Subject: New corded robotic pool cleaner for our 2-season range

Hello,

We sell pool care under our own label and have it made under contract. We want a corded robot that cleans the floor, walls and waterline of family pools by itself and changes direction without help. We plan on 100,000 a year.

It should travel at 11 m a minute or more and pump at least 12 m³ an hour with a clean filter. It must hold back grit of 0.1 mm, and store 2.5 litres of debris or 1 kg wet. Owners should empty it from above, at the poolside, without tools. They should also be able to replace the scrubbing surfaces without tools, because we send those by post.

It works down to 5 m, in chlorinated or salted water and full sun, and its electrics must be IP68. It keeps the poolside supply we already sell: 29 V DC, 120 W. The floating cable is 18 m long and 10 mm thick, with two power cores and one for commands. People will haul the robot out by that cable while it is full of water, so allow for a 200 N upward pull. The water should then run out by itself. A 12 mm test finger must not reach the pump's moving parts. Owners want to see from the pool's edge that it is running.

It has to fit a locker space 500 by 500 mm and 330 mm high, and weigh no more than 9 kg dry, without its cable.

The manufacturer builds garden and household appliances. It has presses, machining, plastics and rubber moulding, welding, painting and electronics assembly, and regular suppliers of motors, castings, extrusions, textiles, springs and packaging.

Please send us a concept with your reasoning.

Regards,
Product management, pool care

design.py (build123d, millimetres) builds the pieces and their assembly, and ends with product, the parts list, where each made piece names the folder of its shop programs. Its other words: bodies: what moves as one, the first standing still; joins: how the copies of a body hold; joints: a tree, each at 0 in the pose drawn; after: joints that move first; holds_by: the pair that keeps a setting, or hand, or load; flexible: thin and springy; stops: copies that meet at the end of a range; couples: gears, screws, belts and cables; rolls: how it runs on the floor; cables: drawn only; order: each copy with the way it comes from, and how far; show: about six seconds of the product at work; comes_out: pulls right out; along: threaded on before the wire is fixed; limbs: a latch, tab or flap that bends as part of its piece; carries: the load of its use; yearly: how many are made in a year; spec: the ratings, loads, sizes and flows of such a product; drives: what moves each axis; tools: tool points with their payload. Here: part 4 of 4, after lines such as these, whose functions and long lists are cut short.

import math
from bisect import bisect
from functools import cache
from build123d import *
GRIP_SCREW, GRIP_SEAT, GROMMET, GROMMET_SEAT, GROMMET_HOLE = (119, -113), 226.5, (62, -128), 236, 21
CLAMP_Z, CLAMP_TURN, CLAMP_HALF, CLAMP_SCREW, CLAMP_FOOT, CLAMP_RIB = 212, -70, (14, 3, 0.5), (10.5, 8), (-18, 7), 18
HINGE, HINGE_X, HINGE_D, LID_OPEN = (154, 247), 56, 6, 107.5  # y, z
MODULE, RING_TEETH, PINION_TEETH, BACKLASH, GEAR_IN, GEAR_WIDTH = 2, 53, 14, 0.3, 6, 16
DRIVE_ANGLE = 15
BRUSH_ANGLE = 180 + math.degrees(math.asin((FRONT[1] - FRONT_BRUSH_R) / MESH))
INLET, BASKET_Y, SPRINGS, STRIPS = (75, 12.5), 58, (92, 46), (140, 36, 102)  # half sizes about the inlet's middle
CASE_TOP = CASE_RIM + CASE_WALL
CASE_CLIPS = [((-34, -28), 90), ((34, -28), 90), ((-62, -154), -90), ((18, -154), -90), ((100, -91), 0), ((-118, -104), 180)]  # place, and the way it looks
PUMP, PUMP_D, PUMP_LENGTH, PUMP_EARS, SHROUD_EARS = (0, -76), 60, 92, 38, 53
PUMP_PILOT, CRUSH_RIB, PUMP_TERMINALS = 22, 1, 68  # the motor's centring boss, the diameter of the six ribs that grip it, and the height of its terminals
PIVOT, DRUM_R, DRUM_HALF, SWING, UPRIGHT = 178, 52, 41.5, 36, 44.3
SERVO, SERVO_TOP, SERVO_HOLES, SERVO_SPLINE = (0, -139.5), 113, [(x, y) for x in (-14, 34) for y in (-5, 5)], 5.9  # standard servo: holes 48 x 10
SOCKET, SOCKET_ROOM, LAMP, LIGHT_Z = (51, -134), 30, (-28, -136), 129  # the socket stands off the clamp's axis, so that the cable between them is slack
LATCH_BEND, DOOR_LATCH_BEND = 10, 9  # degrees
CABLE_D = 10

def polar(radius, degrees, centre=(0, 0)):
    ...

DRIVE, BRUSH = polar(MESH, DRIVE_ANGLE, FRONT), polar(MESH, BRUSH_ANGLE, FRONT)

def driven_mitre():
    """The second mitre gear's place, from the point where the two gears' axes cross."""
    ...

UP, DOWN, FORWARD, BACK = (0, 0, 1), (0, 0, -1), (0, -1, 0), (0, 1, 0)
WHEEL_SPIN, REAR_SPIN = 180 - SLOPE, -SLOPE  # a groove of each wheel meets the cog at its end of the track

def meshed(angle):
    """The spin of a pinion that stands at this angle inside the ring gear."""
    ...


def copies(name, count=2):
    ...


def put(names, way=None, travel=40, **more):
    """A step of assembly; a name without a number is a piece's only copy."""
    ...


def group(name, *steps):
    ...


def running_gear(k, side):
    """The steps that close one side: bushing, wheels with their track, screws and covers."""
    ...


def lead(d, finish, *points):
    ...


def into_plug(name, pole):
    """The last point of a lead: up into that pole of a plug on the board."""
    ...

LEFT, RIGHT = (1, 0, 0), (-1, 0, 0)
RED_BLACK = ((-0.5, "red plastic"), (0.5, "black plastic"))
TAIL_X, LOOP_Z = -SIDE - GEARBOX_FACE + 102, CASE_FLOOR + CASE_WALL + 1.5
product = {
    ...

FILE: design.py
    "couples": [
        {"follows": "right wheel", "drive": "drive", "ratio": PINION_TEETH / RING_TEETH, "between": ["Front wheel-2", "Drive pinion-1"]},
        {"follows": "front brush", "drive": "right wheel", "ratio": RING_TEETH / PINION_TEETH, "between": ["Brush gear-1", "Front wheel-2"]},
        {"follows": "rear axle", "drive": "right wheel", "between": ["Rear wheel-2", "Front wheel-2"], "belt": "Track-2"},
        {"follows": "left wheel", "drive": "rear axle", "between": ["Front wheel-1", "Rear wheel-1"], "belt": "Track-1"},
        {"follows": "diverter", "drive": "servo", "ratio": 1, "between": ["Mitre gear-2", "Mitre gear-1"]},
    ],
    "drives": [{"joint": "drive", "by": ["Gearmotor-1", "Drive shaft-1"], "rated": 1.2, "peak": 1.8, "speed": 690},  # 30 rpm at the front wheels, 13 m a minute; the peak is that of the bridge's limit
               {"joint": "impeller", "by": ["Pump motor-1", "Pump shaft-1"], "rated": 0.23, "peak": 0.25, "speed": 16800},  # 2800 rpm, about 14 m3 an hour at 9 kPa; the peak is that of the current limit
               {"joint": "servo", "by": ["Servo-1", "Servo output-1"], "rated": 0.4, "peak": 0.8, "speed": 240}],
    "tools": [{"on": "Basket door-1", "at": [0, BASKET_Y, 60], "payload_kg": 1}],
    "rolls": {"along": FORWARD, "wheels": [["rear axle", "Rear brush-1"]], "driven_by": "rear axle"},
    # Rails: 29 V, 4.2 A from the poolside supply, whose switch stops everything, through the blue cable, socket and J1 to fuse F1 (the supply and the far 17 m of cable with their swivel are left out);
    #   5 V, 1 A from the step-down U1; 3.3 V, 50 mA from U2 for the controller U3, the amplifier U7 and the gyroscope and tilt sensor U5. The cable's third core carries the commands.
    # Gearmotor, 0.8 A at 24 V: bridge U4, which limits it to 1.2 A, and J2; U3 reads its shunt R2 and reverses on a stall. Its lead lies in a loop on the housing's floor, so that the lid can be laid aside.
    # Pump motor, 3.75 A at 24 V: switch Q1 with driver U6, and J3; U3 starts it softly, and its comparator cuts each pulse at 4.1 A in shunt R1, which amplifier U7 reads. Both motors and the board take 113 W of the supply's 120.
    # Servo with its potentiometer: pulses, 5 V and ground, J4. Lamp: U3 through Q2 and R5, J5. Thermistor R15 stops the motors if the housing's air passes 60 C.
    "cables": [
        lead(CABLE_D, "#0f7fd8 plastic", ((*SOCKET, CASE_TOP + 34), UP), ((*GROMMET, CLAMP_Z), UP), ((*GROMMET, GROMMET_SEAT + 12), UP), ((78, -121, 282), (1, 0.3, 0.8)), ((122, -112, 294), (1, 0.2, 0)),
             ((168, -98, 281), (1, 0.5, -0.8)), ((198, -60, 238), (0.6, 0.9, -1)), ((238, -20, 176), (0.8, 0.8, -1)), ((295, 50, 122), (1, 1.2, -0.75)), ((365, 150, 62), (1, 1.3, -0.6)), ((430, 225, 27), (1, 0.8, -0.4)),
             ((535, 255, 16), LEFT), ((600, 255, CABLE_D / 2), LEFT)),
        *(lead(1.8, finish, ((SOCKET[0] - 4 * pole, SOCKET[1], CASE_TOP - 16), DOWN), ((SOCKET[0] - 4 * pole, SOCKET[1], 84), DOWN), ((56 - 4 * pole, -126.5, 75), (2, 3, 0)), into_plug("supply", pole))
          for pole, finish in ((-1, "red plastic"), (0, "white plastic"), (1, "black plastic"))),
        *(lead(1.8, finish, ((TAIL_X, DRIVE[0] + 24 * pole, DRIVE[1]), LEFT), ((-6, -116 + 5 * pole, 73), (1, 0, -0.6)), ((28, -116 + 5 * pole, LOOP_Z), LEFT), ((60, -116 + 5 * pole, LOOP_Z), LEFT), ((90 - 5 * pole, -80, LOOP_Z), BACK),
               ((65, -52 - 5 * pole, LOOP_Z), RIGHT), ((42 + 5 * pole, -78, LOOP_Z), FORWARD), ((64, -105 + 5 * pole, 65), (1, 0, 0.3)), into_plug("drive", pole)) for pole, finish in RED_BLACK),
        *(lead(2, finish, ((PUMP_D / 2 + 3, PUMP[1] + 7 * pole, PUMP_TERMINALS), LEFT), ((68, -79 + 4 * pole, PUMP_TERMINALS), LEFT), into_plug("pump", pole)) for pole, finish in RED_BLACK),
        *(lead(1.2, finish, ((30, SERVO[1] + 5 - 2.5 * pole, SERVO_TOP - 22), LEFT), ((38, -133 - 2.5 * pole, 83), DOWN), ((39, -120, 72 - 2.5 * pole), BACK), into_plug("servo", pole))
          for pole, finish in ((-1, "orange plastic"), (0, "red plastic"), (1, "black plastic"))),
        *(lead(1.2, finish, ((LAMP[0] + 2 * pole, LAMP[1], CASE_TOP - 12), DOWN), ((-17, -122 - 3 * pole, 102), (1, 0.4, 0)), ((14, -120 - 3 * pole, 92), (1, 0, -0.6)), ((40, -120 - 3 * pole, 81 + 2.5 * pole), LEFT), into_plug("lamp", pole))
          for pole, finish in RED_BLACK),
    ],
    "order": [
        put("Motor housing"), put("Desiccant", UP, 80), put("Gap filler", in_place="poured"),
        group("drive", put("Drive flange"), put(["Bearing outer", "Bearing inner"], LEFT), put("Lip seal-1", RIGHT), put("Flange ring", LEFT), put(["Gearmotor", "Drive shaft"], LEFT, 70),
              put(copies("Screw ring", 4), RIGHT), put(copies("Gearbox screw", 4), RIGHT)),
        put("@drive", RIGHT, 120), put(copies("Flange screw"), RIGHT),
        group("motor lid", put("Motor lid"), put(["Lip seal-2", "Lip seal-3", "Main ring"], DOWN), put(["Socket ring", "Lamp ring"], UP), put(["Socket", "Lamp"], UP), put(["Socket nut", "Lamp nut"], DOWN),
              put(["Pump motor", "Pump shaft"], DOWN, 60), put(copies("Pump screw"), DOWN, 110),
              group("servo", put(["Servo", "Servo output"]), put("Diverter shaft", UP), put("Set screw", LEFT)), put("@servo", DOWN, 70), put(copies("Servo screw", 4), DOWN),
              group("board", put("Control board"), put(["Supply connector", "Drive connector", "Motor connector", "Servo connector", "Lamp connector"], DOWN)), put("@board", DOWN, 90), put(copies("Board screw", 4), DOWN, 90)),
        put("@motor lid", UP, 110), *(put(f"Lid clip-{k + 1}", (*polar(1, looks), 0), 20) for k, (_, looks) in enumerate(CASE_CLIPS)),
        put("Impeller", UP, 60), put("Impeller screw", UP), put("Shroud", UP, 70), put(copies("Shroud screw"), UP, 110), put(["Mitre gear-1", "Light guide", *copies("Float")], UP, 70), put("Gear clip-1", RIGHT, 20), put("Guide screw", UP),
        group("diverter", put("Diverter"), put("Mitre gear-2", FORWARD, 20), put("Gear clip-2", tuple(-driven_mitre().x_axis.direction), 20)), put("@diverter", UP, 70),
        group("chassis", put("Chassis"), put("Inlet skirt", DOWN), put("Drain flap", BACK, 100), put("Bypass flap-1", LEFT, 45), put("Bypass flap-2", RIGHT, 45), put(copies("Basket spring", 4), UP, 220)),
        put("@chassis", path=[(0, 0, -0.1), (-24, 0, 0), (0, 0, -220)]), put(copies("Unit screw", 4), UP, 130), put("Drive pin", (0, *polar(1, meshed(DRIVE_ANGLE))), 16), put("Drive pinion", RIGHT), put("Pinion screw", RIGHT), put("Cable plug", UP, 130),
        group("shell", put("Shell"), put("Lens", FORWARD), put("Left grille", LEFT, 70), put("Right grille", RIGHT, 70),
              group("handle", put("Handle"), put("Handle back", DOWN, 70)), put("@handle", UP), put(copies("Handle screw"), DOWN)),
        put("@shell", UP, 160), put([*copies("Shell screw"), *copies("Band screw")], DOWN, 230),
        group("cable clamp", put("Cable clamp-1"), put("Cable clamp-2", (*polar(-1, CLAMP_TURN), 0), 20), put("Clamp screw-1", (*polar(1, CLAMP_TURN), 0), 20), put("Clamp screw-2", (*polar(-1, CLAMP_TURN), 0), 20)),
        put("@cable clamp", UP, 80), put(copies("Anchor screw"), UP, 80),
        group("front brush", put("Front tube"), put("Front brush", in_place="wound"), put("Idle hub", LEFT), put("Drive hub", RIGHT),
              group("left holder", put("Left holder"), put("Brush bushing-1", RIGHT)), put("@left holder", LEFT), group("right holder", put("Right holder"), put("Brush bushing-2", LEFT)), put("@right holder", RIGHT, 60)),
        put("@front brush", (0, *polar(1, BRUSH_ANGLE)), 100), put(["Holder screw-1", "Holder screw-2"], LEFT), put(["Holder screw-3", "Holder screw-4"], RIGHT), put("Brush gear", RIGHT), put("Gear screw", RIGHT),
        group("rear brush", put("Rear tube"), put("Rear hub-1", LEFT), put("Rear hub-2", RIGHT), put("Hub pin-1", (0, *polar(1, REAR_SPIN - 90)), 55), put("Hub pin-2", (0, *polar(1, REAR_SPIN + 90)), 55),
              put("Rear brush", in_place="wound")), put("@rear brush", BACK, 90),
        *running_gear(1, 1), *running_gear(2, -1),
        group("manifold", put("Manifold base"), put("Manifold top", UP)), put("@manifold", UP, 110),
        group("cover", put("Intermediate cover"), put("Grommet", UP)), put("@cover", path=[(0, 5.6, 0.3), (0, 146, 66)]), put(copies("Cover screw"), UP),
        group("basket", put("Basket frame"),
              *(step for k, (kind, n, way) in enumerate((("Short", 2, RIGHT), ("Long", 2, FORWARD), ("Short", 1, LEFT), ("Long", 1, BACK))) for step in (
                  group(f"panel {k + 1}", put(f"{kind} mesh-{n}"), put(f"{kind} panel-{n}", way)), put(f"@panel {k + 1}", path=[tuple(-16 * c for c in way), (*(-16 * c for c in way[:2]), -190)]))),
              group("door", put("Basket door"), put("Cloth flap", UP, 30), put("Cable tie", in_place="wound")), put("@door", DOWN, 100), put("Door pin-1", LEFT), put("Door pin-2", RIGHT),
              put("Basket handle", UP), put("Handle pin-1", BACK), put("Handle pin-2", FORWARD),
              group("coarse basket", put("Coarse mesh"), put("Coarse basket", UP, 200)), put("@coarse basket", UP, 210)),
        put("@basket", UP, 260),
        group("lid", put("Lid"), put(["Rear grille", "Latch"], DOWN), put(copies("Latch screw"), DOWN), put("Lid tray", DOWN, 60), put(copies("Tray screw", 4), DOWN)),
        put("@lid", UP, 70), put(copies("Hinge cap"), UP), put(copies("Hinge screw", 4), UP),
    ],
    "show": [{"light": True, "seconds": 0.3}, {"move": {"drive": 900, "impeller": 3600}, "seconds": 1.6, "steady": True}, {"move": {"servo": SWING, "impeller": 5040}, "seconds": 0.5},
             {"move": {"drive": 0, "impeller": 8640, "servo": -SWING}, "seconds": 1.6, "steady": True}, {"move": {"servo": 0, "latch": LATCH_BEND}, "seconds": 0.3}, {"move": {"lid": LID_OPEN}, "seconds": 0.9},
             {"move": {"bail": 90}, "seconds": 0.5}, {"move": {"basket": 380}, "seconds": 0.8}, {"move": {"door latch": DOOR_LATCH_BEND}, "seconds": 0.1}, {"move": {"door": 90}, "seconds": 0.4}],
    "carries": [{"on": ["Basket door-1"], "newtons": 10}],
    "spec": {"size": [420, 440, None], "grams": 7500, "volts": 29, "watts": 120, "ip": 68,  # IP68 is the motor unit's, to 5 m; the rest is flooded
             "loads": [{"on": c, "newtons": 100, "way": UP} for c in copies("Cable clamp")]},  # hauled out by its cable, full of water
}
